Our dealers keep asking for a small tracked chassis that inspection firms and research groups can put their own instruments on. I'd like us to design one, for about 150 a year. The dealers do the servicing, so they must be able to change a track with hand tools and without opening the electronics.

It carries 20 kg on top, does 10 km/h and climbs a 30 degree slope fully laden on hard ground. It must stay put there with the power off. It also has to get over a 100 mm step, run over stones without hammering the instruments, and keep 75 mm of ground clearance. It has to pass a 600 mm gap and stay under 1.1 m long. The limit is 50 kg without payload, as two people lift it, and one person must be able to lift the back end round. It works outdoors, so IP64. Our chargers are for 48 V packs. Plan on 860 W of drive power, and at least an hour at that. It needs an emergency stop. Payloads get 24 V at 2 A and CAN.

It also has to take a Livox Mid-360 lidar: 65 x 65 x 60 mm, four M3 feet on 48 x 36 mm, a clear view, and 10,000 mm² of 3 mm metal in open air to shed its heat. Lights and cameras of up to 1 kg a side should clamp on by the MIL-STD-1913 dovetail. We're a small robot workshop that mostly works metal. We can't carry hard tooling for anything used only once or twice per robot, and our printer is a desktop one.

## Design

## What 75 kg on a 30 degree slope asks

I estimate 55 kg for the chassis, already over the limit, so every driving load case uses 55 + 20 = 75 kg, or 736 N.

- Slope: 736 x sin 30° = 368 N. Rolling drag of a tenth of the ground load adds 64 N, so each track pulls 216 N.
- Speed: an 11-tooth sprocket at 37.4 mm pitch moves the track 411 mm a turn. 2.78 m/s needs 405 rpm.
- Hard braking with nearly all the weight on one track, at a grip of 0.8: 736 x 0.8 = 590 N in that track.
- Stones: one wheel may have to take a bump alone.

## Layout: what the width decides

| Choice | Taken | Alternative | Why it loses |
|---|---|---|---|
| Road wheels | Six sprung trailing arms a side | Wheels fixed to the hull | A stone under one fixed wheel carries half the robot, 368 N. A middle arm at full bump pushes back with 116 N |
| Motors | Lengthwise, with right-angle reducers | Across the hull, in line with the sprockets | Even at 600 mm overall the hull is only 350 mm wide inside. Two 170 mm motors leave 10 mm for both reducers |
| Track drive | Toothed rings on the steel pin ends | Teeth on the links | The sprocket would wear plastic teeth |
| Idler guide | Sealed ball carriage | Plain slide | Links pass at 2.78 / 0.0374 = 74 a second, each shaking the idler. A plain slide would wear |

Inside the hull, battery, electronics tray and motors lie in a row from front to rear. The robot is 970 mm long over its handle.

## Drives: torque and overhung load

Each side has a 48 V servo motor (3.5 N m, 3,000 rpm) and an 8:1 reducer, which give 26 N m continuous and 52 N m peak at the sprocket. The slope needs 216 N x 66.4 mm = 14.3 N m. At 860 W it is climbed at 860 / 432 = 2.0 m/s, before losses. The 4 N m spring brake holds 4 x 8 / 0.0664 = 482 N per track against 184 N.

At peak, a track pulls 52 / 0.0664 = 783 N on top of 200 N in each run, so 1,183 N hangs on the shaft. Two 6004 bearings in a flanged housing take this, so the reducer carries torque only. Their centres are 24 mm apart and the track's middle is 53 mm from the inner one. The outer bearing therefore sees 1,183 x 53 / 24 = 2.6 kN, against a static rating of about 5 kN.

## Arms and shock absorbers

The arms are 84 mm long and let the wheels rise 34 mm and drop 8 mm. Each bought shock absorber has 27.5 mm of stroke. The middle ones are 6.7 N/mm. The first and last are 16.7 and 13.6 N/mm, because they also hold against the track's tension. The front spring reaches 200 + 16.7 x 27.5 = 659 N at full bump. The shock posts and pivot pins are 42CrMo4, bolted through the 8 mm side plate, so that bottoming does not load the hull sheet.

## Keeping the track tight, and getting it off

A spring pushes the idler forward with 340 N, which puts about 200 N into the track. The idler can go back 6 mm to a solid stop and forward 30 mm when rising wheels slacken the track. A threaded adjuster adds 12 mm for wear. In the hard-braking case the idler is pushed back with about 1.7 x 590 = 1,000 N. The spring takes about 400 N of this and the stop the rest.

A screw in the rod's end limits the take-up. Run in with a long 4 mm key from outside, it draws the idler back by up to 6 mm, so the track can be opened at a pin of its lower run, where both ends are within reach.

## Sealing the hull and feeding it

The hull is a welded 2 mm tub with a 6 mm rim. The lid sits on 3 mm foam squeezed to 2 mm by spacers, and its screws have bonded seals. Side plates are bedded in sealant. The payload stands on four posts that pass through the cover into the rim, so the thin cover carries none of it.

A 48 V, 30 Ah pack gives 1,440 Wh. With the 120 W converter fully loaded that is 1,440 / 980 = 1.5 hours. The stop button lies in the 24 V feed of both the contactor and the brakes. Its plug on the board has five ways and its coupler in the lid three pins, and no other lead there has the same. Leads through the lid have loops, so that lid and cover can be raised before unplugging. Phase cables are clamped on standoffs.

## Pieces, materials and how 150 a year shapes them

| Pieces | Material | Process, and what it asks |
|---|---|---|
| Tub, lid, tray, brackets | 5052-H32; the tub's cross members 6061-T6 | Laser cut, bent or flat; the tub is welded, then its rim is tapped |
| Side plates | 6061-T6 | Laser cut; small holes reamed and tapped in one jig |
| Cover | ASA, 3 mm | Vacuum formed over a simple raised tool; 3° draft, 5 mm edge radii |
| Nose | ASA | Printed, laid corner to corner on the bed |
| Arms | 7075-T6 | Milled from flat bar |
| Axles, pivot pins, shock and payload posts | 42CrMo4; roller axles and payload posts stainless 303 | Turned from hexagon bar, so the spanner flats come free |
| Links (16,500 a year), wheel discs | PA6-GF30 | Injection moulded; 1° draft, cored walls |
| Track pins and nuts | Stainless 304 | Cold headed |
| Track pads | Natural rubber | Compression moulded, with plugs glued into the links |
| Sprocket drum, hub, rings | 6061-T6, C45, 7075-T6 | Turned; the rings laser cut, then milled, teeth and bore in one set-up |
| Drive housings and shafts | 6061-T6, 42CrMo4 | Turned; shaft seats ground |

Motors, reducers, shock absorbers, profile rails, bearings, battery, drivers and lidar are bought.

## Order of assembly

Weld and coat the tub, then fit nose, side plates, arms, wheels and tensioners. Lower the gearmotors through the rim and fit the drive housings from outside; these centre the reducers. Fit the sprockets. Pin each track on the bench, wrap it round and close it with its last pin. Tray, battery, lid and cover follow.

## Check against the brief

| Target | Verdict |
|---|---|
| 20 kg payload | Not shown yet: about 50 N on each post with the payload centred. Posts and rim have to be worked out for a tall or off-centre payload on the slope and over stones |
| 10 km/h | To be tested: the motor turns at 3,240 rpm, above its rated 3,000, so only at light load |
| 30° slope, laden | Torque met (14.3 of 26 N m); grip to be tested |
| Holds with power off | Met by the brakes, 482 against 184 N per track; grip to be tested |
| 100 mm step | To be tested; the idler's axis is at 164 mm |
| Stones | Missed at the first arm, the others to be tested; the first arm is much stiffer than the middle ones and pushes back with up to 390 N, more than a fixed wheel's 368 N. It needs a longer shock absorber with a softer, more preloaded spring, still to be worked out, as is the room for it behind the idler's carriage |
| 75 mm clearance | Met: 86 mm, about 82 mm laden |
| 600 mm gap, 1.1 m long | Met: 546 and 970 mm |
| 50 kg | Missed: about 55 kg. Smaller motors, a smaller pack and lighter track pins must save more than 5 kg, as 55 kg is an estimate and the lidar's stand adds to it. Whether they can is still to be worked out; torque for the slope and for turning, the brakes' hold and running time then have to be worked out again |
| Lifting the back end | Open: about 230 N at the handle, against the 245 N that each of two people takes of 50 kg. That is too close on an estimated weight, so it must be measured once the weight is settled. The 2 mm rear wall that its bracket is screwed to is to be tested |
| IP64 | To be tested |
| 48 V, 860 W, one hour | Met: 1.5 hours by the pack's rating, before losses. The pack charges at 54.6 V; whether the buyer's chargers give that is to be asked |
| Emergency stop | Met: cuts the drives and closes the brakes |
| Payload 24 V, 2 A and CAN | Met, by one fused socket; with its 2 A, all 24 V loads take about 3.7 of the converter's 5 A |
| Lidar | Mount and plate size met: 110 x 96 x 3 mm, or 10,560 mm². The plate's underside lies on the cover, so cooling is to be tested. Clear view missed to the rear, where the deck, the handle, the aerials and any tall payload stand in it. The lidar and its plate must go up on a stand that the hull carries, its height to be worked out from the aerials and the tallest payload |
| Dovetail, 1 kg a side | Missed in part. The section follows the standard, but the cross slots are at 15 mm pitch, so mounts with two lugs at the standard pitch won't fit. The slots must be cut 5.23 mm wide at 10.01 mm pitch. Jaw room and strength to be tested |
| Track change | Access met: from outside, with hexagon keys, a forked driver and a strap. The idler comes back only 6 mm, so how easily a new track closes is to be tested |
| No hard tooling for pieces used once or twice | Missed for the handle: its feet are upset to flanges, which takes a die. Turned flanges must be welded on instead. Otherwise only links, pads, pins, nuts and wheel discs need moulds or dies, and a robot has at least four of each. The cover's forming tool must be wood or tooling board |
| Desktop printer | The nose takes about 245 x 215 mm of bed; the printer's size is not known yet |

Weak spots I accept:
- The front spring reaches an estimated 1,140 MPa at full bump, close to what its wire allows. Its collar may not be set higher, so the track's tension can't be raised either. The stress in the softer spring that replaces it is still to be worked out.
- Hard braking lays the tensioner on its solid stop.

One I don't accept: the plugs of the brakes and the contactor can be swapped with each other. The stop button still cuts all three, but a swapped brake opens once the drives are switched on, and the robot can run off down a slope. The contactor needs a kind of plug used nowhere else on the board.

The model below lacks these changes, and all of them hold up its release. Next:
1. Redraw the contactor's lead, the rails and the handle's feet.
2. Settle the front suspension and the weight.
3. Ask the buyer how tall payloads get, then place the lidar and work out the posts and rim. Ask too for the chargers' voltage and the printer's bed size.

design.py (build123d, millimetres) builds the pieces and their assembly, and ends with product, the parts list, where each made piece names the folder of its shop programs. Its other words: bodies: what moves as one, the first standing still; joins: how the copies of a body hold; joints: a tree, each at 0 in the pose drawn; stops: copies that meet at the end of a range; loops: pins that close a linkage; couples: gears, screws, belts and cables; rolls: how it runs on the floor; springs: their two ends; cables: drawn only; order: each copy with the way it comes from, and how far; show: about six seconds of the product at work; along: threaded on before the wire is fixed; carries: the load of its use; yearly: how many are made in a year; spec: the ratings, loads, sizes and flows of such a product; drives: what moves each axis; tools: tool points with their payload. Part 1 of 4:

FILE: design.py
"""Tracked robot chassis. X runs rearward from the tracks' front tip, Y across, Z up from the floor."""

import functools
import math

from build123d import *


SIDES = (-1, 1)  # left, right; every _Y below is a distance from the middle plane
CLEAR = {2.5: 2.9, 3: 3.4, 4: 4.5, 5: 5.5, 6: 6.6, 10: 11}  # clearance holes, ISO 273 medium
COARSE = {2.5: 0.45, 3: 0.5, 4: 0.7, 5: 0.8, 6: 1, 8: 1.25, 10: 1.5}  # thread pitches, ISO 261
SUNK_HEADS = {3: (6.72, 2), 5: (11.2, 3)}  # ISO 10642: across, key
LEAD_IN, EDGE = 0.5, 0.3  # chamfers
BUSH_GRIP = 0.06  # of bushes and shaft seals in their bores

# Track
PITCH = 37.4
LINKS = 55
TRACK_Y = 217
TRACK_W = 112  # over the pins' ends
LINK_W = 94
LINK_WALL, LINK_RIB = 3.3, 2.5
LINK_PLAY = 0.3  # beside each knuckle
LINK_DRAFT = 1
OUTER_KNUCKLE, INNER_KNUCKLE = 10, 23  # widths; narrow outer ones keep the driven pin's overhang short
KNUCKLE_R = 7
TREAD, SOLE = 11.5, 9  # from the pins' axes to the ground, and to the link's own sole
SOLE_GAP = 3  # between the soles of two links
TREAD_L, TREAD_W, TREAD_DRAFT = 20, 93, 20  # the raised pad, at its root
TREAD_PLUG = 3  # into the link's cells
TREAD_DIMPLE, TREAD_DIMPLE_Y = (6, 1.5), 30  # across and deep; each side of the middle
HORN_H = 21.5
HORN_ROOT = 24
HORN_TOP = 13  # wider horns would meet round the wheels
HORN_T = 4.5
HINGE_RANGE = (-40, 47.6)  # back, and in toward the wheels
PIN_D = 6
PIN_HOLE = 6.25
LINK_HOLES = [((PIN_HOLE - PIN_D) / 2, 0), (PITCH - (PIN_HOLE - PIN_D) / 2, 0)]  # closer by the pins' play, so that the taut track has the sprocket's pitch
PIN_THREAD = 5
PIN_END_D = 14
PIN_PLAY = 0.4  # under its head and its nut
PIN_END_L = (TRACK_W - LINK_W) / 2 - PIN_PLAY
PIN_SPIGOT, NUT_RELIEF = 2, 1.2  # of the shank in its nut, and behind it the room for the thread's run-out
PIN_KEY, PIN_KEY_DEPTH = 4, 2.5
NUT_SLOT = 1.5  # wide and deep
FLOOR_PIN_X = 456.5  # one of the pins on the ground

# Wheels
WHEEL_D = 73  # road wheels and return rollers
IDLER_D = 95
WHEEL_W = 36  # over a pair of discs
HORN_WAY = 8  # between them
DISC_WALL = 3.5
DISC_RIB, DISC_RIB_H = 2.5, 7
DISC_DRAFT = 1
DISC_WINDOWS = 6
WHEEL_WINDOW = (15.5, 28, 38)  # from and to a radius, over an angle
IDLER_WINDOW = (30, 41, 42)
DISC_DISH = 0.5  # of the face, inside the rim
HUB_D = 31
DISC_L = (WHEEL_W - HORN_WAY) / 2
BEARING_6900 = (10, 13.8, 22, 6)  # bore, over the inner ring, outside, width
CUP_FLANGE_D, CUP_FLANGE_T = 27, 1.5
CUP_D, CUP_GRIP = 25, 0.02  # the bearing's metal seat, knurled outside; N6 on the bearing
CUP_DEPTH = BEARING_6900[3] + 0.2  # the bearings stop on their spacer, so that the axle's screw does not clamp through their balls
DISC_GRIP = 0.08  # on the cup, before its knurl adds 0.4 that the nylon's swelling cannot undo
HUB_SLEEVE, SLEEVE_GRIP = (14, 19, 23), 0.05  # bore, outside, length; its bore centres the spacer for the axle
SPACER_D, SPACER_BORE, SPACER_L = 13.5, 10.2, WHEEL_W - 2 * BEARING_6900[3]
WHEEL_Y = TRACK_Y - WHEEL_W / 2  # inner face
WHEEL_Z = TREAD + KNUCKLE_R + WHEEL_D / 2
WHEEL_TURN = 7
ROLLER_XS, ROLLER_Z = (445, 621), 181.5
IDLER_Z = 164

# Hull
HULL_FRONT, HULL_REAR = 80, 902
HULL_BOTTOM, HULL_TOP = 86, 234
HULL_Y = 150
HULL_T = 2
INSIDE_Y = HULL_Y - HULL_T
BEND_R = 3
RIM_T, RIM_W, RIM_BAR = 6, 22, 30
GASKET_T, GASKET_GAP = 3, 2  # closed-cell foam as cut, and squeezed down to its spacers
GASKET_SPACER = (6.4, 10, GASKET_GAP)  # bore, outside, length
BONDED_SEALS, BONDED_T, BONDED_LIP = {4: (4.5, 5.8, 7.2), 6: (6.7, 8.25, 11)}, 1, 0.15  # inside the lip, inside and outside the steel ring; its thickness; the lip's stand-out
LID_T = 1.5
LID_TOP = HULL_TOP + RIM_T + GASKET_GAP + LID_T
LID_EDGE = 13  # to its screws
LID_SCREWS = [(HULL_FRONT + LID_EDGE + k * (HULL_REAR - HULL_FRONT - 2 * LID_EDGE) / 7, s * (HULL_Y - LID_EDGE)) for k in range(8) for s in SIDES]
LID_SCREWS += [(x, s * 45) for x in (HULL_FRONT + LID_EDGE, HULL_REAR - LID_EDGE) for s in SIDES]
POST_XS, POST_Y = (385, 578), 85  # M6 payload fixings
DECK_POST_AF, DECK_POST_L, DECK_POST_STUD, DECK_POST_TAP = 16, 40, 11, 15
DECK_NECK, DECK_NECK_PITCH, DECK_NECK_PROUD = 12, 1, 1  # the post's neck through the cover, and how far it stands above the deck
POSTS = [(x, s * POST_Y) for x in POST_XS for s in SIDES]
MEMBER_XS = [173 + 128 * k for k in range(5)]
MEMBER_Z = 100
MEMBER_W, MEMBER_H = 15, 12
MEMBER_TOP = MEMBER_Z + MEMBER_H / 2
MEMBER_HOLES, MEMBER_TAP = (22, 56, 112), 13  # M4 each side of the middle, and the depth of those in its ends

# Side plates
PLATE_T = 8
PLATE_Y = HULL_Y + PLATE_T  # outer face
PLATE_BOTTOM, PLATE_TOP = 88.5, 196
PLATE_FRONT, PLATE_CHIN, PLATE_HEEL = 44, 81, 821
PLATE_SCREWS = [(x, MEMBER_Z) for x in MEMBER_XS] + [(232 + 245.5 * k, 187) for k in range(3)]
WINDOW_BOTTOM, WINDOW_TOP, WINDOW_LOW_TOP = 120.5, 177.5, 163
WINDOW_BACK, WINDOW_L, WINDOW_R = 76, 88.5, 4  # behind a pivot, along the bottom, corners
FRONT_WINDOW_END = 239
SMALL_WINDOWS, SMALL_WINDOW_ZS = [(257, 278), (308, 321)], (137, 189)
CLIP_AT = (266, 179.5)
SPARE_HOLE = (40, 9, 3.5)  # behind and above each pivot, and its size

# Suspension
STATION = 122.5
PIVOT_XS, PIVOT_Z = [95 + STATION * k for k in range(6)], 100
ARM_L, ARM_W, ARM_T, ARM_BOSS = 84, 21, 9, 24
ARM_DROOP = math.degrees(math.asin((PIVOT_Z - WHEEL_Z) / ARM_L))
ARM_RANGE = (-7, 25)  # from its place under the robot's own weight to full droop and full bump
ARM_EYE, ARM_SPARE_HOLE = 50, 38  # along the arm
HEX_AF, PIVOT_AF = 16, 18  # of axles and shock posts, and of pivot pins
PIVOT_COLLAR = 3
PIVOT_BUSH = (12, 14, 9, 20, 1)  # bore, outside, length, flange, its thickness; one from each side
PIVOT_CAP, PIVOT_PLAY = (6.6, 22, 2), 0.2  # bore, outside, thickness; and the arm's end play under it
ARM_Y = PLATE_Y + PIVOT_COLLAR + PIVOT_BUSH[4]
ARM_HUB_T, ARM_PAD_T = 18, 15.5
EYE_Y = ARM_Y + ARM_PAD_T  # where the shock's eyes and the wheel's axle seat
STUD_L, AXLE_THREAD_L, AXLE_HEX, AXLE_D, END_THREAD_L = 26, 15, 8, 13.5, 15
STUD_SPACER, STUD_WAY = (10.5, 17, 4), 19  # bore, outside, length: each stud's nut bears on the side plate by it, through a hole in the wall that sealant fills
EYE_AF, EYE_THREAD, EYE_PITCH = 14, 8, 1  # of the lower eye's pin
EYE_HEX, EYE_NECK, EYE_PLAY, EYE_TAP = 5, 12, 0.2, 9  # of both eyes' pins
SHOCK_TOP_BACK, SHOCK_TOP_Z = 79, 184.5
SHOCK_EYE_D, SHOCK_EYE_W, SHOCK_PIN = 11, 5.8, 6
SHOCK_Y = EYE_Y + (SHOCK_EYE_W + EYE_PLAY) / 2
SHOCK_COLLAR, SHOCK_BODY_L, SHOCK_SEAT = 23, 59, 26  # from the nearer eye
SHOCK_SPRING = (19, 2.2, 7.5)  # outside, wire, turns
FRONT_SPRING, REAR_SPRING = (20.5, 3.2, 12), (20, 3, 12)  # the first and last stations also bear the track's tension, under which thinner wire would set

# Tensioners
RECOIL, TAKE_UP, ADJUST = 6, 30, 12  # back to its stop, forward when rising wheels slacken the track, and by the adjuster as the track wears
CHEEK_T = 8
CHEEK_NOSE, CHEEK_KNEE, CHEEK_L = 13, 52, 66  # ahead of and behind the idler's axis
CHEEK_TIP, FORK_H = 27, 41
CHEEK_WINDOW = (16, 52, 15, 20)  # from, to, heights
FORK_BACK_T = 8
SHIM = (10, 13, 1)  # bore, outside, thickness
FORK_GAP = WHEEL_W + 2 * SHIM[2]
FORK_W = FORK_GAP + 2 * CHEEK_T
FORK_SCREW_Z, CHEEK_TAP = 13, 11
SLIDE_NOSE, SLIDE_TAIL, SLIDE_H, SLIDE_R = 26, 72, 54, 8  # ahead of and behind the idler's axis
GUIDE_X, GUIDE_L, GUIDE_PITCH, GUIDE_H = 90, 120, 60, 24  # size 15 profile rail, ISO 12090: its middle, length, holes' pitch, and height over its carriage
CARRIAGE_BACK, CARRIAGE_SCREWS = 45, (30, 38)  # its middle behind the idler's axis, and its holes' spacings
SLIDE_T, SLIDE_SINK = 8, 0.2  # and how far its screws' heads lie under its face
SLIDE_Y = PLATE_Y + GUIDE_H  # its inner face
SLIDE_THREAD, SLIDE_PITCH, IDLER_AF, IDLER_HEAD, IDLER_TAP = 12, 1, 18, 7, 15  # of the idler's axle
DRAW_SCREW, DRAW_INSERT, DRAW_HOLE = (5, 50), (6, 7.5), (5.2, 47)  # the screw, its wire insert in the rod, and the room for it there: each across and long
ROD_D, ROD_L, ROD_THREAD_L = 10, 198, 19
SPRING_D, SPRING_WIRE, SPRING_COILS = 30, 4, 14
SPRING_FREE = 191  # 340 N as fitted: 200 N in the track, about what it pulls in reverse up the steepest slope
SPRING_SPIGOT_D, SPRING_SPIGOT_L, SPRING_FLANGE = 21, 4, 1.5
ADJUSTER_AF, ADJUSTER_HEX = 25, 25
ADJUSTER_THREAD, ADJUSTER_PITCH, ADJUSTER_L = 18, 1.5, 50
ADJUSTER_BORE, ADJUSTER_WEB, ADJUSTER_SOCKET = 11, 5, 12  # for the rod, the web that stops it, and behind that for the draw screw's head
ROD_BUSH = (10, 12, 10)
BLOCK_X, BLOCK_L, BLOCK_H, BLOCK_Y = 323, 64, 53, 240
BLOCK_LIP, BLOCK_LIP_H = 6, 55
BLOCK_LOCK, BLOCK_CIRCLE = 33, 17  # the adjuster's lock screw, and the four M3 round it
BLOCK_POCKET_D, BLOCK_POCKET, BLOCK_TAP, BLOCK_M3 = 40, 42, 13, 6
BLOCK_SCREWS = [(BLOCK_LOCK + dx, dz) for dx in (-22, 22) for dz in (-19, 19)]
BLOCK_WAY, FORK_WAY = 20, 16  # widths of the ways for the top run's horns, which are as deep as the spring lies

# Sprockets
SPROCKET = (868.5, 147)
TEETH = 11
PITCH_R = PITCH / 2 / math.sin(math.pi / TEETH)
TIP_R, GAP_R = 73.5, PIN_END_D / 2 + 0.2
RING_T, RING_BORE, RING_CIRCLE, RING_FIXINGS = 6, 88, 100, 12
RING_Y = 48.5  # each side of the track's middle
RING_HEAD_D, RING_HEAD_DEPTH, RING_PLAY = 5, 2.7, 0.14
RING_DOWEL, RING_DOWEL_HOLE = (4, 12), 4.1  # takes the place of one screw, so that both rings fit only with their teeth in line
DRUM_FLANGE_D, DRUM_FLANGE_T, DRUM_D, DRUM_WAIST_D, DRUM_WAIST_W = 111, 9, 92, 64, 14
DISH_D, DISH_FLOOR, BOSS_D, BOSS_FACE, BOSS_EDGE = 84, 19, 38, 27, 1
DRUM_WEB, DRUM_CUP_D, DRUM_HUB_FACE = -17, 58, -10
HUB_FLANGE_D, HUB_FLANGE_T, HUB_GRIP = 44, 3, 0.08  # the boss is a steel hub, shrunk into the drum
SHAFT_D = 20
HUB_KEY = (6, 25, 3.5, 2.8)  # DIN 6885 B: width, length, depth in the shaft and in the hub
HUB_CLIP = (21, 1, 2.3, 4.2, 2, 5)  # DIN 472 20 x 1: groove, thickness, width, lugs, their holes and gap
HUB_CLIP_AT, HUB_WASHER = 17, (6.6, 19.6, 3)  # bore, outside, thickness

# Drives
RATIO = 8
TOP_SPEED = 10  # km/h
BEARING_GRIP = 0.01  # k6
BEARING_6004 = (20, 27, 42, 12)
BEARING_YS = (158, 182)
HOUSING_FLANGE_D, HOUSING_FLANGE_T, HOUSING_SPIGOT_D, HOUSING_D, HOUSING_NOTCH = 80, 9, 50, 54, 9.5
HOUSING_START, HOUSING_END, HOUSING_THROAT = 149, 205, 36
HOUSING_CLIP = (44.5, 1.75, 4.1, 5.9, 2.5, 7.1)  # DIN 472 42 x 1.75
SEAL = (25, 42, 7)  # DIN 3760
O_RING, O_RING_GROOVE = (53, 2), (2.8, 1.5)  # ISO 3601: bore and cord; width and depth
SHAFT_START, SHAFT_STEP, SHAFT_END, COLLAR_D = 100, 153, 233, 25
REDUCER_BORE, REDUCER_KEY = 18, (6, 45, 3.5, 2.8)
KEY_YS = (126, 220)
REDUCER_FRAME, REDUCER_FLANGE, REDUCER_PILOT, REDUCER_CIRCLE = 60, 12, 40, 70
REDUCER_AXIS, REDUCER_FACE = 80, 85  # from its flange to the motor's axis, and from its own axis to the motor
MOTOR_FRAME, MOTOR_L, MOTOR_PILOT, MOTOR_CIRCLE, MOTOR_SHAFT, MOTOR_FLANGE = 80, 170, 70, 90, 19, 8
MOTOR_STACK, MOTOR_GAP_D = (24, 84), 44
MOTOR_X, MOTOR_Y = SPROCKET[0] - REDUCER_FACE, INSIDE_Y - REDUCER_AXIS

# Cover: corners of its facets on the right side
COVER_WALL, COVER_DRAFT = 3, 3
COVER_BLEND = 5  # radius of its edges
DECK_Z = 291
NOSE_TIP, NOSE_CORNER = (5, 95, 254.5), (65, 157, 254.5)
SHOULDER_FRONT, SHOULDER_REAR = (84, 157, 257), (889, 157, 257)
DECK_FRONT, DECK_REAR = (285, 123, DECK_Z), (859, 123, DECK_Z)
HOOD_FOOT, HOOD_TOP = (148, 58, 281), (163, 50, DECK_Z)
HUMP_FRONT, HUMP_TOP = (866, 76, 294.5), (901, 100, 299.5)
TAIL_PEAK, TAIL_CORNER, TAIL_LEAN, TAIL_BROW = (908, 149, 293), (929, 146, 257), 5, 275
NOSE_SEAM, SKIRT_Z, TAIL_BOTTOM = 250, 242, 211
SKIRT_FRONT, SKIRT_REAR, ARCH_END = 68, 886, 905
RECESS_X, RECESS_L, RECESS_W, RECESS_DEPTH, RECESS_TAPER = 580, 550, 30, 5.5, 50
DIMPLE_D = 30
DIMPLE_DEPTH = DECK_Z - COVER_WALL - LID_TOP - BONDED_T - DECK_POST_L
LIDAR_X, LIDAR_Z, LIDAR_W, LIDAR_H = 69, 257, 65, 60
LIDAR_HOLES = [(dx, dy) for dx in (-24, 24) for dy in (-18, 18)]  # Livox Mid-360 feet, M3 on 48 x 36
LIDAR_SOCKET, LIDAR_SOCKET_Z = 40, 9  # M12: its end behind the lidar's axis, and its own axis above the foot
LIDAR_PLUG = (15, 40, 10, 16)  # across, and long behind the socket; its boot, across and long
LIDAR_PLATE_X, LIDAR_PLATE = 77, (110, 96, 3)  # the 10,000 mm2 of 3 mm metal that the lidar sheds its heat by
LIDAR_PLATE_SCREWS = [(122, s * 38) for s in SIDES]  # it also shares the nose's two screws
POCKET_Z = LIDAR_Z - LIDAR_PLATE[2]
POCKET_END, POCKET_W, POCKET_TAPER = 137, 100, 15
GROMMET, GROMMET_BARB = (11, 18, 23, 2), 0.7  # bore, the hole that the plug passes, and its flange across and thick
NOSE_BOTTOM, NOSE_LEAN, NOSE_WALL, NOSE_LIE = 222, 17.5, 3, 40
NOSE_BOSS_D, NOSE_BOSS = 11, (55, 42)
NOSE_SCREW_YS, NOSE_SCREW_Z = (-100, 0, 100), 229
NOSE_DRAIN_D, NOSE_DRAIN = 5, (45, 70)  # in its floor, for the spray that the tracks throw under the cover
LAMP_RECESS = (42, 13.5, 66, 17, 2.5)  # its middle along and down the corner facet, length, height, depth
LAMP_ALONG, LAMP_DOWN, LAMP_D, LAMP_HOLE = (45, 63), 14, 10, 10.4
RAIL_X, RAIL_L, RAIL_PITCH, RAIL_SLOTS, RAIL_SLOT = 721, 142, 15, 9, (7.5, 3)
RAIL_SECTION = [(7.8, 0), (7.8, 3.4), (10.6, 6.2), (10.6, 6.7), (7.8, 9.5)]  # half of a MIL-STD-1913 dovetail
RAIL_LONG_SLOT, RAIL_FLOOR = (-31, 67, 8), 3.5  # its middle, length and width; what is left under it
RAIL_SCREWS = (-56, -11)
HANDLE_D, HANDLE_Y, HANDLE_Z, HANDLE_R = 8, 86, 257, 12
HANDLE_FOOT, HANDLE_LEG, HANDLE_BEND = 27, 51, 70
HANDLE_TAP, HANDLE_HEAD = 12, (16, 4)  # each foot is upset to a flange, across and high
AERIAL_Y, AERIAL_Z, AERIAL_OUT, AERIAL_L = 112, 261.5, 20, 155
SMA_D, SMA_PITCH, SMA_HOLE = 6.35, 25.4 / 36, 6.6  # 1/4-36 UNS
STOP_Z, STOP_D = 260, 16
PORT_Y, PORT_D = 45, 16  # M12 sockets on each side of it: payload on the left, the lidar's data on the right
BRACKET_T, BRACKET_R, BRACKET_W, BRACKET_TOP, BRACKET_STEP, BRACKET_BOTTOM = 4, 5, 256, 270, 208, 177
BRACKET_SCREW_YS, BRACKET_SCREW_Z = (-100, 0, 100), 185

# Supply and control
BATTERY_X, BATTERY = 237, (240, 190, 105)
PAD_T, PAD_GAP = 3, 2  # foam as cut, and squeezed
STRAP_T, STRAP_W, STRAP_FOOT, STRAP_HOLE = 2, 20, 24, 5.5
CRADLE_T, CRADLE_LIP, CRADLE_PLAY, CRADLE_WINDOW, CRADLE_WINDOW_YS = 2, 25, 0.5, 80, (-52, 52)
CRADLE_TOP = MEMBER_TOP + CRADLE_T
TRAY_X, TRAY_L, TRAY_W, TRAY_T = 489, 234, 250, 4
TRAY_TOP = MEMBER_TOP + TRAY_T
TRAY_SCREWS = [(x, s * y) for x, y in zip(MEMBER_XS[2:4], MEMBER_HOLES[1::-1]) for s in SIDES]
BOARD_X, BOARD, BOARD_LIFT = 415, (80, 100, 1.6), 10
BOARD_HOLES = [(dx, dy) for dx in (-35, 35) for dy in (-45, 45)]
BOARD_PLUGS = {"supply": (-20, 44), "lamps": (-34, 28), "right brake": (-34, 14), "stop": (-34, 0), "left brake": (-34, -14), "lidar": (-34, -28),
               "contactor": (-20, -44), "payload": (3, -44), "left CAN": (20, -44), "receiver": (34, 0), "right CAN": (20, 44)}
PLUG_H, SMALL_PLUG_H, SMALL_PLUGS = 7, 6, ("lidar", "lamps", "receiver")  # JST XH; JST PH, and the leads that take it
DRIVER_X, DRIVER_Y, DRIVER_FEET = 532, 80, [(dx, dy) for dx in (-65, 65) for dy in (-30, 30)]
CONTACTOR_AT, CONTACTOR_FEET = (400, -92), [(0, -26), (0, 26)]
CONVERTER_AT, CONVERTER_FEET = (413, 92), [(-33, 0), (33, 0)]
FUSE_AT, FUSE_FEET = (499, 0), [(-32, 0), (32, 0)]
RECEIVER_AT, RECEIVER_FEET = (588, 0), [(0, -27), (0, 27)]
RESISTOR_X, RESISTOR_Y, RESISTOR_FEET, RESISTOR_STUD = 493, 75, [(-44, 0), (44, 0)], (4, 10)  # on the floor, under the tray
RESISTOR_STUDS = [(RESISTOR_X + dx, s * RESISTOR_Y + dy) for s in SIDES for dx, dy in RESISTOR_FEET]
UNIT_FOOT = 3  # thickness of each unit's foot
UNITS = [((DRIVER_X, s * DRIVER_Y), DRIVER_FEET) for s in SIDES] + [(CONTACTOR_AT, CONTACTOR_FEET), (CONVERTER_AT, CONVERTER_FEET), (FUSE_AT, FUSE_FEET), (RECEIVER_AT, RECEIVER_FEET)]
UNIT_HOLES = [(x + dx, y + dy) for (x, y), feet in UNITS for dx, dy in feet]
CLIP_POSTS, CLIP_POST_L = [(DRIVER_X + 65, s * DRIVER_Y + 30) for s in SIDES] + [(DRIVER_X - 65, DRIVER_Y - 30)], 80  # in three of the drivers' feet: for both phase cables, and for the converter's lead
UNIT_SCREWS = [at for at in UNIT_HOLES if at not in CLIP_POSTS]
SWITCH_Z, SWITCH_D, CHARGE_Z, CHARGE_D, VENT_AT, VENT_D = 153, 22, 110, 20, (70, 107), 12
LID_PLUGS, LID_PLUG_D = {"lidar": (190, -112), "lamps": (190, 112), "payload": (800, -10), "stop": (800, 36)}, 10
LID_COAXES = [(860, s * AERIAL_Y) for s in SIDES]
INSERT_D, INSERT_L, CLINCH_D = 5, 8, 8

UP, DOWN = (Align.CENTER, Align.CENTER, Align.MIN), (Align.CENTER, Align.CENTER, Align.MAX)


def tan(degrees):
    return math.tan(math.radians(degrees))


def step(point, heading, length):
    """The point that lies a length away in the side view; headings are degrees from +X toward +Z."""
    return (point[0] + length * math.cos(math.radians(heading)), point[1] + length * math.sin(math.radians(heading)))


def heading(a, b):
    return math.degrees(math.atan2(b[1] - a[1], b[0] - a[0]))


def bend(before, after):
    return (after - before + 180) % 360 - 180


def on_arm(pivot_x, along, lift=0):
    return step((pivot_x, PIVOT_Z), lift - ARM_DROOP, along)


def shock(lift=0):
    """Length and heading of a shock absorber with its arm lifted."""
    eye, top = on_arm(0, ARM_EYE, lift), (SHOCK_TOP_BACK, SHOCK_TOP_Z)
    return math.dist(eye, top), heading(eye, top)


SHOCK_L, SHOCK_HEADING = shock()
SHOCK_OPEN, SHOCK_SHUT = [shock(lift)[0] for lift in ARM_RANGE]
SHOCK_STROKE = SHOCK_OPEN - SHOCK_SHUT


# The track's path: along the floor, round the sprocket, over the rollers and round the idler


def run(start, way, links):
    return [step(start, way, k * PITCH) for k in range(1, links + 1)]


def run_onto(start, centre, radius):
    """A straight run of links whose last pin lies on a wheel's pitch circle."""
    far = math.dist(start, centre)
    links = math.ceil(math.sqrt(far**2 - radius**2 + PITCH**2 / 4) / PITCH - 0.5)
    aside = math.acos((far**2 + (links * PITCH) ** 2 - radius**2) / (2 * far * links * PITCH))
    return run(start, heading(start, centre) - math.degrees(aside), links)


def wrap(pins, centre, radius, leave):
    """Adds pins round a wheel until the track can leave it on the heading that leave gives."""
    while True:
        pin = step(centre, heading(centre, pins[-1]) + 2 * math.degrees(math.asin(PITCH / 2 / radius)), radius)
        if bend(heading(pins[-1], pin), leave(pins[-1])) <= 0:
            return
        pins.append(pin)


def graze(start, centre, diameter, hand=1):
    """The heading on which a link's inner face just touches a wheel."""
    return heading(start, centre) - hand * math.degrees(math.asin(min((diameter / 2 + KNUCKLE_R) / math.dist(start, centre), 1)))


def lie_on(start, wheels, leave, hand=1):
    """Pins from start on, their links lying on each wheel in turn while it stands in the way of the next."""
    pins = [start]
    for wheel, following in zip(wheels, [*wheels[1:], None]):
        onward = (lambda pin: graze(pin, *following, hand)) if following else leave
        while hand * bend(graze(pins[-1], *wheel, hand), onward(pins[-1])) > 1e-6:
            pins += run(pins[-1], graze(pins[-1], *wheel, hand), 1)
    return pins


def lay_track(travel, lifts, idler_x):
    """The pins, from one under the middle wheels."""
    idler, idler_r = (idler_x, IDLER_Z), math.hypot(IDLER_D / 2 + KNUCKLE_R, PITCH / 2)
    wheels = [(on_arm(x, ARM_L, lift), WHEEL_D) for x, lift in zip(PIVOT_XS, lifts)]
    first = (FLOOR_PIN_X + travel, wheels[2][0][1] - WHEEL_D / 2 - KNUCKLE_R)
    pins = lie_on(first, wheels[3:], lambda pin: heading(pin, run_onto(pin, SPROCKET, PITCH_R)[0]))
    pins += run_onto(pins[-1], SPROCKET, PITCH_R)
    wrap(pins, SPROCKET, PITCH_R, lambda pin: graze(pin, (ROLLER_XS[-1], ROLLER_Z), WHEEL_D))
    for x in ROLLER_XS[::-1]:
        way = graze(pins[-1], (x, ROLLER_Z), WHEEL_D)
        while pins[-1][0] > step((x, ROLLER_Z), way - 90, WHEEL_D / 2 + KNUCKLE_R)[0]:
            pins += run(pins[-1], way, 1)
    pins += run_onto(pins[-1], idler, idler_r)
    front = lie_on(first, [*wheels[2::-1], ((PIVOT_XS[0], PIVOT_Z), ARM_BOSS)], lambda pin: graze(pin, idler, IDLER_D, -1), -1)[:0:-1]
    wrap(pins, idler, idler_r, lambda pin: heading(pin, front[0]))
    links = LINKS - len(pins) - len(front)
    return pins + run(pins[-1], heading(pins[-1], front[0]), links) + front, math.dist(pins[-1], front[0]) - (links + 1) * PITCH


def track(travel=0, lifts=(0,) * len(PIVOT_XS)):
    """The taut track after it has run on by travel, with its arms lifted: where the spring puts the idler, each pin, and each link's heading."""
    front, back = GUIDE_X - GUIDE_L / 2, HULL_FRONT
    while back - front > 1e-7:
        idler_x = (front + back) / 2
        pins, short = lay_track(travel, lifts, idler_x)
        front, back = (idler_x, back) if short > 0 else (front, idler_x)
    return idler_x, pins, [heading(a, b) for a, b in zip(pins, pins[1:] + pins[:1])]


IDLER_X, PINS, LINK_HEADINGS = track()
SEATED = next(k for k, pin in enumerate(PINS) if math.dist(pin, SPROCKET) < PITCH_R + 0.01)  # the pin that has just entered the sprocket
RING_TURN = heading(SPROCKET, PINS[SEATED + 2])
KEYWAY_TURN = RING_TURN + 8 * 360 / RING_FIXINGS
FORK_BACK_X = IDLER_X + CHEEK_L
SPRING_X = FORK_BACK_X + FORK_BACK_T + SPRING_FLANGE
SPRING_FITTED = BLOCK_X - ADJUSTER_HEX - SPRING_X
ROD_END = FORK_BACK_X + FORK_BACK_T + ROD_L


# Sketches and bodies that several pieces share


def half_section(corners):
    """Half of a round piece's section, from (radius, height) corners."""
    with BuildSketch(Plane.XZ) as section:
        Polygon(*corners, align=None)
    return section.sketch


def hexagon(across_flats, z=0):
    with BuildSketch(Plane.XY.offset(z)) as section:
        RegularPolygon(across_flats / 2, 6, major_radius=False)
    return section.sketch


def circle_of(diameter, count, start=0):
    return [step((0, 0), start + k * 360 / count, diameter / 2) for k in range(count)]


def discs(points, diameter, plane=Plane.XY):
    with BuildSketch(plane) as sketch:
        with Locations(*points):
            Circle(diameter / 2)
    return sketch.sketch


def outward(side, at, y, turn=0):
    """A place at (x, z) on one side of the robot: the piece's z points outward, its x on the heading turn."""
    x, z = step((0, 0), turn, 1)
    return Location(Plane((at[0], side * y, at[1]), x_dir=(x, 0, z), z_dir=(0, side, 0)))


def inward(side, at, y, turn=0):
    return outward(side, at, y, turn) * Rot(180, 0, 0)


def rearward(x, y, z):
    """A place whose z points to the rear and whose y points up."""
    return Location(Plane((x, y, z), x_dir=(0, 1, 0), z_dir=(1, 0, 0)))


def forward(x, y, z):
    return rearward(x, y, z) * Rot(0, 180, 0)


def on_tail(y, z, out=0):
    """A place on the cover's leaning rear face."""
    return rearward(TAIL_CORNER[0] - (z - TAIL_CORNER[2]) * tan(TAIL_LEAN), y, z) * Rot(-TAIL_LEAN, 0, 0) * Pos(0, 0, out)


def on_slope(side, x, out=0):
    """A place along the middle of the cover's sloping side."""
    y, z = (SHOULDER_FRONT[1] + DECK_FRONT[1]) / 2, (SHOULDER_FRONT[2] + DECK_Z) / 2
    return Pos(x, side * y, z) * Rot(-side * heading((DECK_FRONT[1], SHOULDER_FRONT[2]), (SHOULDER_FRONT[1], DECK_Z)), 0, 0) * Pos(0, 0, out)


def facet(a, b, c):
    """The plane through three corners, facing away from the middle of the hull."""
    a, b, c = Vector(a), Vector(b), Vector(c)
    normal = (b - a).cross(c - a)
    return Plane(a, z_dir=normal if normal.dot(a - Vector((3 * a.X + RECESS_X) / 4, 0, SKIRT_Z)) > 0 else -normal)


def across(a, b):
    """The facet through two corners and their twins on the left side."""
    return facet(a, b, (a[0], -a[1], a[2]))


def upright(a, b, lean):
    """The facet under a level edge; it leans in toward the top by lean."""
    out = facet(a, b, (a[0], a[1], 0)).z_dir
    return Plane(a, x_dir=Vector(b) - Vector(a), z_dir=out + Vector(0, 0, tan(lean)))


def twin(plane):
    """The same plane on the left side."""
    flip = lambda v: (v.X, -v.Y, v.Z)
    return Plane(flip(plane.origin), x_dir=flip(plane.x_dir), z_dir=flip(plane.z_dir))


def faceted(facets, bottom, top=2 * DECK_Z):
    """A block from bottom to top, trimmed by each facet and by its twin."""
    with BuildPart() as body:
        with Locations((0, 0, bottom)):
            Box(3 * HULL_REAR, 3 * HULL_Y, top - bottom, align=UP)
        for plane in facets:
            for face in (plane, twin(plane)) if abs(plane.z_dir.Y) > 1e-6 else (plane,):
                split(bisect_by=face, keep=Keep.BOTTOM)
    return body.part


# Track


def link_lanes():
    """Middle and width of each knuckle's lane, and the pin (0 or PITCH) whose knuckle lies in it."""
    middle = LINK_W - 2 * (OUTER_KNUCKLE + INNER_KNUCKLE) - 4 * LINK_PLAY
    beside = [((LINK_W - OUTER_KNUCKLE) / 2, OUTER_KNUCKLE, 0), ((middle + INNER_KNUCKLE) / 2 + LINK_PLAY, INNER_KNUCKLE, PITCH)]
    return [(0, middle, 0), *[(s * y, width, pin) for y, width, pin in beside for s in SIDES]]


CELL_NEAR, CELL_FAR = SOLE_GAP / 2 + LINK_RIB, PITCH - KNUCKLE_R - 2 * LINK_PLAY - LINK_WALL  # from the lane's own pin


@functools.cache
def link_cells():
    """The cells that core the sole out, behind its pad and under each knuckle."""
    with BuildPart() as cells:
        for start, end, depth in ((CELL_NEAR, CELL_FAR, SOLE + KNUCKLE_R - LINK_WALL), (-KNUCKLE_R, SOLE_GAP / 2, SOLE - 3)):
            with BuildSketch(Plane.XY.offset(-SOLE)):
                for y, width, pin in link_lanes():
                    with Locations((pin + (start + end) / 2 * (-1 if pin else 1), y)):
                        Rectangle(end - start, width - 2 * LINK_RIB)
            extrude(amount=depth, taper=LINK_DRAFT)
        with BuildSketch(Plane.XZ):
            for pin in (0, PITCH):
                with Locations((pin, 0)):
                    Circle(PIN_HOLE / 2 + LINK_WALL)
                    Rectangle(PIN_HOLE + 2 * LINK_WALL, KNUCKLE_R, align=(Align.CENTER, Align.MIN))
        extrude(amount=LINK_W, both=True, mode=Mode.SUBTRACT)
    return cells.part


def make_track_link():
    """From its own pin along x to the next; the wheels run on +z."""
    heel, draft = (SOLE_GAP / 2, -SOLE), tan(LINK_DRAFT)
    touch = step((0, 0), heading((0, 0), heel) - math.degrees(math.acos(KNUCKLE_R / math.hypot(*heel))), KNUCKLE_R)
    other = lambda p: (PITCH - p[0], p[1])
    with BuildPart() as link:
        with BuildSketch(Plane.XZ):
            with BuildLine():
                Polyline(touch, heel, other(heel), other(touch))
                ThreePointArc(other(touch), (PITCH + KNUCKLE_R, 0), (PITCH, KNUCKLE_R))
                Line((PITCH, KNUCKLE_R), (0, KNUCKLE_R))
                ThreePointArc((0, KNUCKLE_R), (-KNUCKLE_R, 0), touch)
            make_face()
        extrude(amount=LINK_W / 2, both=True)
        with BuildSketch(Plane.YZ):
            edge = [(LINK_W / 2 - abs(z) * draft, z) for z in (-2 * SOLE, 0, 2 * SOLE)]
            Polygon(*edge, *[(-y, z) for y, z in edge[::-1]], align=None)
        extrude(amount=2 * PITCH, both=True, mode=Mode.INTERSECT)
        with BuildSketch():  # notches for the neighbours' knuckles
            for y, width, pin in link_lanes():
                with Locations((PITCH - pin, y)):
                    Rectangle(2 * KNUCKLE_R + 4 * LINK_PLAY, width + 2 * LINK_PLAY)
        extrude(amount=SOLE + 1, both=True, taper=-LINK_DRAFT, mode=Mode.SUBTRACT)
        add(link_cells(), mode=Mode.SUBTRACT)
        with BuildPart():  # guide horn
            with BuildSketch(Plane.XZ) as horn:
                with Locations((PITCH / 2, KNUCKLE_R)):
                    Trapezoid(HORN_ROOT - 2, HORN_H, math.degrees(math.atan2(2 * HORN_H, HORN_ROOT - 2 - HORN_TOP)), align=(Align.CENTER, Align.MIN))
                fillet(horn.vertices().group_by(Axis.Y)[-1], 2.5)
            extrude(amount=HORN_T, both=True)
            with BuildSketch(Plane.YZ):
                with Locations((0, KNUCKLE_R)):
                    Trapezoid(HORN_T, HORN_H + 1, 90 - LINK_DRAFT, align=(Align.CENTER, Align.MIN))
            extrude(amount=PITCH, mode=Mode.INTERSECT)
        extrude(discs(LINK_HOLES, PIN_HOLE, Plane.XZ), amount=LINK_W, both=True, mode=Mode.SUBTRACT)
    return link.part


def make_track_pad():
    """The raised tread, in its link's coordinates; its plugs lead the ground's pull into the link's cells."""
    with BuildPart() as pad:
        with BuildSketch(Plane.XY.offset(-SOLE)):
            with Locations((PITCH / 2, 0)):
                Rectangle(TREAD_L, TREAD_W)
        extrude(amount=SOLE - TREAD, taper=TREAD_DRAFT)
        with BuildSketch(Plane.XY.offset(-SOLE)):
            for y, width, _ in link_lanes():
                with Locations((PITCH / 2, y)):
                    Rectangle(2 * CELL_FAR - PITCH, width - 2 * LINK_RIB)
        extrude(amount=TREAD_PLUG, taper=LINK_DRAFT)
        extrude(discs([(PITCH / 2, s * TREAD_DIMPLE_Y) for s in SIDES], TREAD_DIMPLE[0], Plane.XY.offset(-TREAD)), amount=TREAD_DIMPLE[1], taper=TREAD_DRAFT, mode=Mode.SUBTRACT)
    return pad.part


PIN_SHANK = LINK_W + 2 * PIN_PLAY + PIN_SPIGOT
PIN_L = TRACK_W - PIN_END_L - 0.3
PIN_CROWN = [(PIN_END_D / 2, 0), (PIN_END_D / 2, PIN_END_L - 1.2), (PIN_END_D / 2 - 0.8, PIN_END_L - 0.5), (PIN_END_D / 2 - 3, PIN_END_L)]
PIN_SECTION = [(0, -PIN_L), (PIN_THREAD / 2 - LEAD_IN, -PIN_L), (PIN_THREAD / 2, LEAD_IN - PIN_L), (PIN_THREAD / 2, -PIN_SHANK), (PIN_D / 2, -PIN_SHANK), (PIN_D / 2, 0), *PIN_CROWN, (0, PIN_END_L)]
NUT_RECESS = [(PIN_THREAD / 2 + 0.05, PIN_SPIGOT + NUT_RELIEF), (PIN_THREAD / 2 + 0.05, PIN_SPIGOT), (PIN_D / 2 + 0.05, PIN_SPIGOT), (PIN_D / 2 + 0.05, 0)]
NUT_SECTION = [*PIN_CROWN, (PIN_THREAD / 2, PIN_END_L), (PIN_THREAD / 2, PIN_SPIGOT + NUT_RELIEF), *NUT_RECESS]


def make_track_pin():
    """Its head and its nut are the round ends that the sprocket's teeth drive."""
    with BuildPart() as pin:
        revolve(half_section(PIN_SECTION), Axis.Z)
        extrude(hexagon(PIN_KEY, PIN_END_L), amount=-PIN_KEY_DEPTH, mode=Mode.SUBTRACT)
    return pin.part


def make_pin_nut():
    """Run down onto the pin's shoulder with thread lock and a forked driver, so that the links keep their play."""
    with BuildPart() as nut:
        revolve(half_section(NUT_SECTION), Axis.Z)
        with Locations((0, 0, PIN_END_L)):
            Box(2 * PIN_END_D, NUT_SLOT, NUT_SLOT, align=DOWN, mode=Mode.SUBTRACT)
    return nut.part


# Wheels


DISC_SEAT = (CUP_D - DISC_GRIP) / 2
DISC_BORE = [(CUP_FLANGE_D / 2 + 0.1, DISC_DISH), (CUP_FLANGE_D / 2 + 0.1, CUP_FLANGE_T), (DISC_SEAT, CUP_FLANGE_T), (DISC_SEAT, DISC_L)]
DISC_WEB = DISC_DISH + DISC_WALL  # its back


def disc_face(diameter):
    """From the dished face's edge to the rim."""
    return [(diameter / 2 - DISC_WALL - DISC_DISH, DISC_DISH), (diameter / 2 - DISC_WALL, 0)]


def wheel_disc(diameter, window):
    """Half a wheel, its rim's outer face on z = 0; its hub is shut in between its cup's flange and the sleeve's collar."""
    near, far, angle = window
    r, draft = diameter / 2, DISC_L * tan(DISC_DRAFT)
    with BuildPart() as disc:
        revolve(half_section([
            *disc_face(diameter), (r, 0), (r - draft, DISC_L), (r - DISC_WALL + draft, DISC_L), (r - DISC_WALL, DISC_WEB),
            (HUB_D / 2, DISC_WEB), (HUB_D / 2 - draft, DISC_L), *DISC_BORE[::-1]]), Axis.Z)
        with BuildSketch(Plane.XY.offset(DISC_WEB)):  # ribs behind the spokes
            with PolarLocations((HUB_D / 2 + r - DISC_WALL) / 2 + 0.1, DISC_WINDOWS, 180 / DISC_WINDOWS):
                Rectangle(r - DISC_WALL - HUB_D / 2 + 2.4, DISC_RIB)
        extrude(amount=DISC_RIB_H, taper=DISC_DRAFT)
        with BuildSketch(mode=Mode.PRIVATE) as opening:
            Circle(far)
            Circle(near + 0.2, mode=Mode.SUBTRACT)
            Polygon((0, 0), step((0, 0), -angle / 2, diameter), step((0, 0), angle / 2, diameter), align=None, mode=Mode.INTERSECT)
            fillet(opening.vertices(), 2)
        with BuildSketch():
            with PolarLocations(0, DISC_WINDOWS):
                add(opening.sketch)
        extrude(amount=DISC_WEB, taper=-DISC_DRAFT, mode=Mode.SUBTRACT)
    return disc.part


def make_wheel_disc():
    return wheel_disc(WHEEL_D, WHEEL_WINDOW)


def make_idler_disc():
    return wheel_disc(IDLER_D, IDLER_WINDOW)


def sleeve(bore, outside, length, edge=EDGE):
    with BuildPart() as tube:
        Cylinder(outside / 2, length, align=UP)
        if edge:
            chamfer(tube.edges().filter_by(GeomType.CIRCLE), edge)
        Cylinder(bore / 2, length, align=UP, mode=Mode.SUBTRACT)
    return tube.part


CUP_SEAT = (BEARING_6900[2] - CUP_GRIP) / 2
CUP_OUTSIDE = [(CUP_D / 2 - LEAD_IN, DISC_L), (CUP_D / 2, DISC_L - 2 * LEAD_IN), (CUP_D / 2, CUP_FLANGE_T), (CUP_FLANGE_D / 2, CUP_FLANGE_T), (CUP_FLANGE_D / 2, 0)]
CUP_BORE = [(CUP_SEAT + EDGE, 0), (CUP_SEAT, EDGE), (CUP_SEAT, CUP_DEPTH), (HUB_SLEEVE[1] / 2, CUP_DEPTH), (HUB_SLEEVE[1] / 2, DISC_L - EDGE), (HUB_SLEEVE[1] / 2 + EDGE, DISC_L)]


def make_bearing_cup():
    """In its disc's coordinates. Its straight knurl turns with the disc; bearing and sleeve are pressed into metal."""
    return turned([*CUP_OUTSIDE, *CUP_BORE])


SLEEVE_R = (HUB_SLEEVE[1] + SLEEVE_GRIP) / 2
SLEEVE_SEAT = [(SLEEVE_R - LEAD_IN, HUB_SLEEVE[2] / 2), (SLEEVE_R, HUB_SLEEVE[2] / 2 - LEAD_IN), (SLEEVE_R, HORN_WAY / 2), (CUP_FLANGE_D / 2, HORN_WAY / 2)]


def make_hub_sleeve():
    """Joins a wheel's two cups, which the bearings also shut in; its middle on z = 0."""
    half = [(HUB_SLEEVE[0] / 2, HUB_SLEEVE[2] / 2), *SLEEVE_SEAT]
    return turned([*half, *[(r, -z) for r, z in half[::-1]]])


def make_bearing_spacer():
    return sleeve(SPACER_BORE, SPACER_D, SPACER_L)


# Suspension: the pins and axles are turned from hexagon bar, each with its shoulder on z = 0


def shaft_end(diameter, z, way):
    """The chamfered end of a shaft that points up (1) or down (-1), from its side to its face."""
    edge = LEAD_IN if diameter % 1 else 0.6 * COARSE.get(diameter, 1.5) + 0.1
    return [(diameter / 2, z - way * edge), (diameter / 2 - edge, z)]


def threaded_stub(diameter, length, pitch):
    """A thread under a shoulder, with its relief, from its tip up."""
    root, relief = diameter / 2 - 0.75 * pitch, 1.5 if pitch <= 1 else 2.5
    return [*shaft_end(diameter, -length, -1)[::-1], (diameter / 2, -relief), (root, -relief), (root, 0)]


SEAT_D = BEARING_6900[0] - 0.01
JOURNAL_D = PIVOT_BUSH[0] - 0.05
STUD = [*shaft_end(10, -STUD_L, -1)[::-1], (5, -PLATE_T), (4.99, -PLATE_T), (4.99, 0)]  # M10 behind a shank that fits the side plate
JOURNAL_END = PIVOT_COLLAR + ARM_HUB_T + 2 * PIVOT_BUSH[4] + PIVOT_PLAY
PIVOT_JOURNAL = [(JOURNAL_D / 2, PIVOT_COLLAR), *shaft_end(JOURNAL_D, JOURNAL_END, 1)]
EYE_JOURNAL_D = SHOCK_PIN - 0.02


def eye_nose(shoulder):
    """A neck, and the journal that a shock absorber's eye turns on; the screw in its end only keeps the eye on."""
    end = shoulder + SHOCK_EYE_W + EYE_PLAY
    return [(EYE_NECK / 2, EYE_HEX), (EYE_NECK / 2, shoulder), (EYE_JOURNAL_D / 2, shoulder), (EYE_JOURNAL_D / 2, end - EDGE), (EYE_JOURNAL_D / 2 - EDGE, end)]


POST_NOSE, EYE_PIN_NOSE = eye_nose(EYE_Y - PLATE_Y), eye_nose(ARM_PAD_T - ARM_T)
EYE_PIN_TAIL = threaded_stub(EYE_THREAD, ARM_T, EYE_PITCH)


def axle_nose(shoulder, seat=WHEEL_W - 0.4):
    return [(AXLE_D / 2, AXLE_HEX), (AXLE_D / 2, shoulder), (SEAT_D / 2, shoulder), *shaft_end(SEAT_D, shoulder + seat, 1)]


def hexagon_pin(tail, across_flats, nose, thread, depth):
    """A turned tail and nose on a hexagon, with a tapped hole in the nose."""
    with BuildPart() as pin:
        extrude(hexagon(across_flats), amount=nose[0][1])
        revolve(half_section([(0, tail[0][1]), *tail, *nose, (0, nose[-1][1])]), Axis.Z)
        with Locations((0, 0, nose[-1][1])):
            Hole(thread / 2, depth)
    return pin.part


def make_pivot_pin():
    return hexagon_pin(STUD, PIVOT_AF, PIVOT_JOURNAL, 6, END_THREAD_L)


def make_wheel_axle():
    return hexagon_pin(threaded_stub(10, AXLE_THREAD_L, COARSE[10]), HEX_AF, axle_nose(WHEEL_Y - EYE_Y), 6, END_THREAD_L)


def make_roller_axle():
    return hexagon_pin(STUD, HEX_AF, axle_nose(WHEEL_Y - PLATE_Y), 6, END_THREAD_L)


def make_shock_post():
    """Bolted through the side plate like a pivot, as it takes the blow when its shock absorber bottoms."""
    return hexagon_pin(STUD, HEX_AF, POST_NOSE, 4, EYE_TAP)

def make_eye_pin():
    return hexagon_pin(EYE_PIN_TAIL, EYE_AF, EYE_PIN_NOSE, 4, EYE_TAP)


def arm_outline():
    with BuildSketch() as outline:
        Circle(ARM_BOSS / 2)
        with Locations((ARM_L / 2, 0)):
            SlotCenterToCenter(ARM_L, ARM_W)
        fillet([v for v in outline.vertices() if 0 < v.X < ARM_BOSS], 5)
    return outline.sketch


def make_arm():
    with BuildPart() as arm:
        extrude(arm_outline(), amount=ARM_T)
        Cylinder(ARM_BOSS / 2, ARM_HUB_T, align=UP)
        with Locations((ARM_L, 0)):
            Cylinder(ARM_W / 2, ARM_PAD_T, align=UP)
        for along, diameter in ((0, PIVOT_BUSH[1]), (ARM_SPARE_HOLE, 2.5), (ARM_EYE, EYE_THREAD), (ARM_L, 10)):
            with Locations((along, 0)):
                Hole(diameter / 2)
    return arm.part


# Tensioners


def cheek_outline():
    near, far, low, high = CHEEK_WINDOW
    with BuildSketch() as outline:
        edge = [(-CHEEK_NOSE, CHEEK_TIP / 2), (CHEEK_KNEE, FORK_H / 2), (CHEEK_L, FORK_H / 2)]
        Polygon(*[(x, -y) for x, y in edge], *edge[::-1], align=None)
        Polygon((near, -low / 2), (far, -high / 2), (far, high / 2), (near, low / 2), align=None, mode=Mode.SUBTRACT)
        fillet([v for v in outline.vertices() if v.X < CHEEK_L - 1 and abs(v.Y) < FORK_H / 2 - 1], 2)
    return outline.sketch


def make_fork_cheek():
    with BuildPart() as cheek:
        extrude(cheek_outline(), amount=CHEEK_T / 2, both=True)
        Hole(BEARING_6900[0] / 2)
        chamfer([edge for edge in cheek.edges().filter_by(GeomType.CIRCLE) if edge.is_closed], LEAD_IN)
        extrude(discs([(-FORK_SCREW_Z, 0), (FORK_SCREW_Z, 0)], 4, Plane.YZ.offset(CHEEK_L)), amount=-CHEEK_TAP, mode=Mode.SUBTRACT)
        extrude(discs([(0, 0)], 4, Plane.YZ), amount=-CHEEK_NOSE, mode=Mode.SUBTRACT)  # the axle's set screw
    return cheek.part


FORK_SCREWS = [(s * (FORK_GAP + CHEEK_T) / 2, dz) for s in SIDES for dz in (-FORK_SCREW_Z, FORK_SCREW_Z)]


def fork_back_outline():
    """Notched at top and bottom, so that it fits either way up."""
    with BuildSketch() as outline:
        Rectangle(FORK_W, FORK_H)
        with GridLocations(0, SPRING_D + FORK_H, 1, 2):
            RectangleRounded(FORK_WAY, FORK_H, 2, mode=Mode.SUBTRACT)
    return outline.sketch


def make_fork_back():
    with BuildPart() as back:
        extrude(fork_back_outline(), amount=FORK_BACK_T)
        Hole(8 / 2)
        with Locations(*FORK_SCREWS):
            Hole(CLEAR[4] / 2)
    return back.part


CARRIAGE_HOLES = [(sx * CARRIAGE_SCREWS[0] / 2, sz * CARRIAGE_SCREWS[1] / 2) for sx in SIDES for sz in SIDES]
SLIDE_HOLES = [(CARRIAGE_BACK + dx, dz) for dx, dz in CARRIAGE_HOLES]
SLIDE_MOUTH = SUNK_HEADS[5][0] + 2 * SLIDE_SINK


def slide_outline():
    """The idler's axis on the origin."""
    with BuildSketch() as outline:
        with Locations(((SLIDE_TAIL - SLIDE_NOSE) / 2, 0)):
            RectangleRounded(SLIDE_NOSE + SLIDE_TAIL, SLIDE_H, SLIDE_R)
    return outline.sketch


def make_idler_slide():
    """Rides on a sealed ball carriage, as the links shake it to and fro; it leads the idler's lift and tilt into the side plate, so that the rod only pushes."""
    with BuildPart() as slide:
        extrude(slide_outline(), amount=SLIDE_T)
        Hole(SLIDE_THREAD / 2)
        with Locations(*[(*at, SLIDE_T) for at in SLIDE_HOLES]):
            CounterSinkHole(CLEAR[5] / 2, SLIDE_MOUTH / 2, counter_sink_angle=90)
    return slide.part


IDLER_AXLE_THREAD = [(r, -z) for r, z in threaded_stub(SLIDE_THREAD, SLIDE_T - LEAD_IN, SLIDE_PITCH)[::-1]]
IDLER_AXLE_NOSE = [*IDLER_AXLE_THREAD[:-1], (SEAT_D / 2, SLIDE_T - LEAD_IN), *shaft_end(SEAT_D, SLIDE_T + FORK_W, 1)]


def make_idler_axle():
    """Screwed through the slide from behind; its head bears on z = 0."""
    end = IDLER_AXLE_NOSE[-1][1]
    with BuildPart() as axle:
        extrude(hexagon(IDLER_AF), amount=-IDLER_HEAD)
        revolve(half_section([(0, 0), *IDLER_AXLE_NOSE, (0, end)]), Axis.Z)
        with Locations((0, 0, end)):
            Hole(4 / 2, IDLER_TAP)
    return axle.part


ROD_SLIDE_D = ROD_D - 0.05
DRAW_TAP = DRAW_INSERT[1] + 3 * COARSE[DRAW_SCREW[0]]
ROD_SECTION = [*threaded_stub(8, ROD_THREAD_L, COARSE[8]), (ROD_SLIDE_D / 2, 0), *shaft_end(ROD_SLIDE_D, ROD_L, 1)]


def make_tension_rod():
    """Its end stops on the adjuster's web. The head of the screw in that end stops the take-up; run in, it draws the idler back to open or close the track."""
    with BuildPart() as rod:
        revolve(half_section([(0, -ROD_THREAD_L), *ROD_SECTION, (0, ROD_L)]), Axis.Z)
        with Locations((0, 0, ROD_L)):
            Hole(DRAW_INSERT[0] / 2, DRAW_TAP)
            Hole(DRAW_HOLE[0] / 2, DRAW_HOLE[1])
    return rod.part


def make_tension_spring():
    return sleeve(SPRING_D - 2 * SPRING_WIRE, SPRING_D, SPRING_FITTED, 0)


SEAT_BORE = ROD_D + 0.2
SEAT_SECTION = [(SPRING_D / 2, 0), (SPRING_D / 2, SPRING_FLANGE), (SPRING_SPIGOT_D / 2, SPRING_FLANGE), (SPRING_SPIGOT_D / 2, SPRING_FLANGE + SPRING_SPIGOT_L - LEAD_IN), (SPRING_SPIGOT_D / 2 - LEAD_IN, SPRING_FLANGE + SPRING_SPIGOT_L)]


def make_spring_seat():
    with BuildPart() as seat:
        revolve(half_section([(0, 0), *SEAT_SECTION, (0, SEAT_SECTION[-1][1])]), Axis.Z)
        Hole(SEAT_BORE / 2)
    return seat.part


ADJUSTER_TAIL = threaded_stub(ADJUSTER_THREAD, ADJUSTER_L, ADJUSTER_PITCH)
ADJUSTER_NOSE = [(SPRING_SPIGOT_D / 2, ADJUSTER_HEX), (SPRING_SPIGOT_D / 2, ADJUSTER_HEX + SPRING_SPIGOT_L - LEAD_IN), (SPRING_SPIGOT_D / 2 - LEAD_IN, ADJUSTER_HEX + SPRING_SPIGOT_L)]
ADJUSTER_STOP = BLOCK_X - ROD_END - RECOIL  # the web's front face
BUSH_FLOOR = ADJUSTER_NOSE[-1][1] - ROD_BUSH[2]


def make_adjuster():
    """Screwed out of the block, it takes spring seat and both stops forward together, by up to ADJUST under its lock screw; a bush in its nose guides the rod."""
    with BuildPart() as adjuster:
        add(hexagon_pin(ADJUSTER_TAIL, ADJUSTER_AF, ADJUSTER_NOSE, ROD_BUSH[1], ROD_BUSH[2]))
        for diameter, start, end in ((ADJUSTER_BORE, ADJUSTER_STOP, BUSH_FLOOR), (CLEAR[DRAW_SCREW[0]], -ADJUSTER_L, 0), (ADJUSTER_SOCKET, -ADJUSTER_L, ADJUSTER_STOP - ADJUSTER_WEB)):
            extrude(discs([(0, 0)], diameter, Plane.XY.offset(start)), amount=end - start, mode=Mode.SUBTRACT)
    return adjuster.part


BLOCK_T, BLOCK_AXIS = BLOCK_Y - PLATE_Y, TRACK_Y - PLATE_Y
BLOCK_BORE = ADJUSTER_L + 5  # depth of the thread


def block_outline():
    with BuildSketch() as outline:
        Rectangle(BLOCK_L, BLOCK_H, align=(Align.MIN, Align.CENTER))
        Rectangle(BLOCK_LIP, BLOCK_LIP_H, align=(Align.MIN, Align.CENTER))
    return outline.sketch


def make_tensioner_block():
    """Its foot on z = 0, its front face on x = 0."""
    with BuildPart() as block:
        extrude(block_outline(), amount=BLOCK_T)
        extrude(discs([(BLOCK_LOCK, 0)], BLOCK_POCKET_D), amount=BLOCK_POCKET, mode=Mode.SUBTRACT)
        extrude(discs(BLOCK_SCREWS, 5), amount=BLOCK_TAP, mode=Mode.SUBTRACT)
        extrude(discs([(0, BLOCK_AXIS)], ADJUSTER_THREAD, Plane.YZ), amount=BLOCK_BORE, mode=Mode.SUBTRACT)
        extrude(discs([(0, BLOCK_AXIS)], ADJUSTER_THREAD - ADJUSTER_PITCH, Plane.YZ), amount=BLOCK_L, mode=Mode.SUBTRACT)
        with BuildSketch(Plane.YZ):  # the horns' way, on both edges so that it fits either side
            with Locations((0, BLOCK_AXIS)), GridLocations(SPRING_D + BLOCK_H, 0, 2, 1):
                SlotOverall(BLOCK_H, BLOCK_WAY)
        extrude(amount=BLOCK_L, mode=Mode.SUBTRACT)
        with Locations((BLOCK_LOCK, 0, BLOCK_T)):
            Hole(8 / 2, BLOCK_T - BLOCK_AXIS)
            with PolarLocations(BLOCK_CIRCLE / 2, 4):
                Hole(3 / 2, BLOCK_M3)
    return block.part


# Sprockets and drives


def ring_outline():
    """Round teeth between round gaps; a gap lies on +x."""
    half, reach = 180 / TEETH, TIP_R + GAP_R
    centre = (reach**2 - PITCH_R**2) / (2 * (reach - PITCH_R * math.cos(math.radians(half))))  # of a tooth that touches both gaps
    with BuildSketch() as outline:
        with BuildLine():
            for k in range(TEETH):
                at = lambda turns, radius: step((0, 0), (2 * k + turns) * half, radius)
                flank = lambda gap, tooth: step(at(gap, PITCH_R), heading(at(gap, PITCH_R), at(tooth, centre)), GAP_R)
                ThreePointArc(flank(0, -1), at(0, PITCH_R - GAP_R), flank(0, 1))
                ThreePointArc(flank(0, 1), at(1, TIP_R), flank(2, 1))
        make_face()
    return outline.sketch


RING_DOWEL_AT, *RING_HOLES = circle_of(RING_CIRCLE, RING_FIXINGS)


def make_sprocket_ring():
    with BuildPart() as ring:
        extrude(ring_outline(), amount=RING_T)
        Hole(RING_BORE / 2)
        with Locations(*[(x, y, RING_T) for x, y in RING_HOLES]):
            CounterBoreHole(CLEAR[2.5] / 2, RING_HEAD_D / 2, RING_HEAD_DEPTH)
        with Locations((*RING_DOWEL_AT, RING_T)):
            CounterBoreHole(RING_DOWEL_HOLE / 2, RING_HEAD_D / 2, RING_HEAD_DEPTH)
    return ring.part


DRUM_END = RING_Y + RING_T
DRUM_RIM = [((RING_BORE - RING_PLAY) / 2 - 0.3, DRUM_END), ((RING_BORE - RING_PLAY) / 2, DRUM_END - 0.3), ((RING_BORE - RING_PLAY) / 2, RING_Y), (DRUM_FLANGE_D / 2, RING_Y), (DRUM_FLANGE_D / 2, RING_Y - DRUM_FLANGE_T),
            (DRUM_D / 2, RING_Y - DRUM_FLANGE_T), (DRUM_D / 2, DRUM_WAIST_W / 2), (DRUM_WAIST_D / 2, DRUM_WAIST_W / 2)]  # half of it, from its end to the way for the horns
HUB_SEAT = DRUM_HUB_FACE + HUB_FLANGE_T
DRUM_DISH = [(BOSS_D / 2, DISH_FLOOR), (DISH_D / 2, DISH_FLOOR), (DISH_D / 2, DRUM_END)]
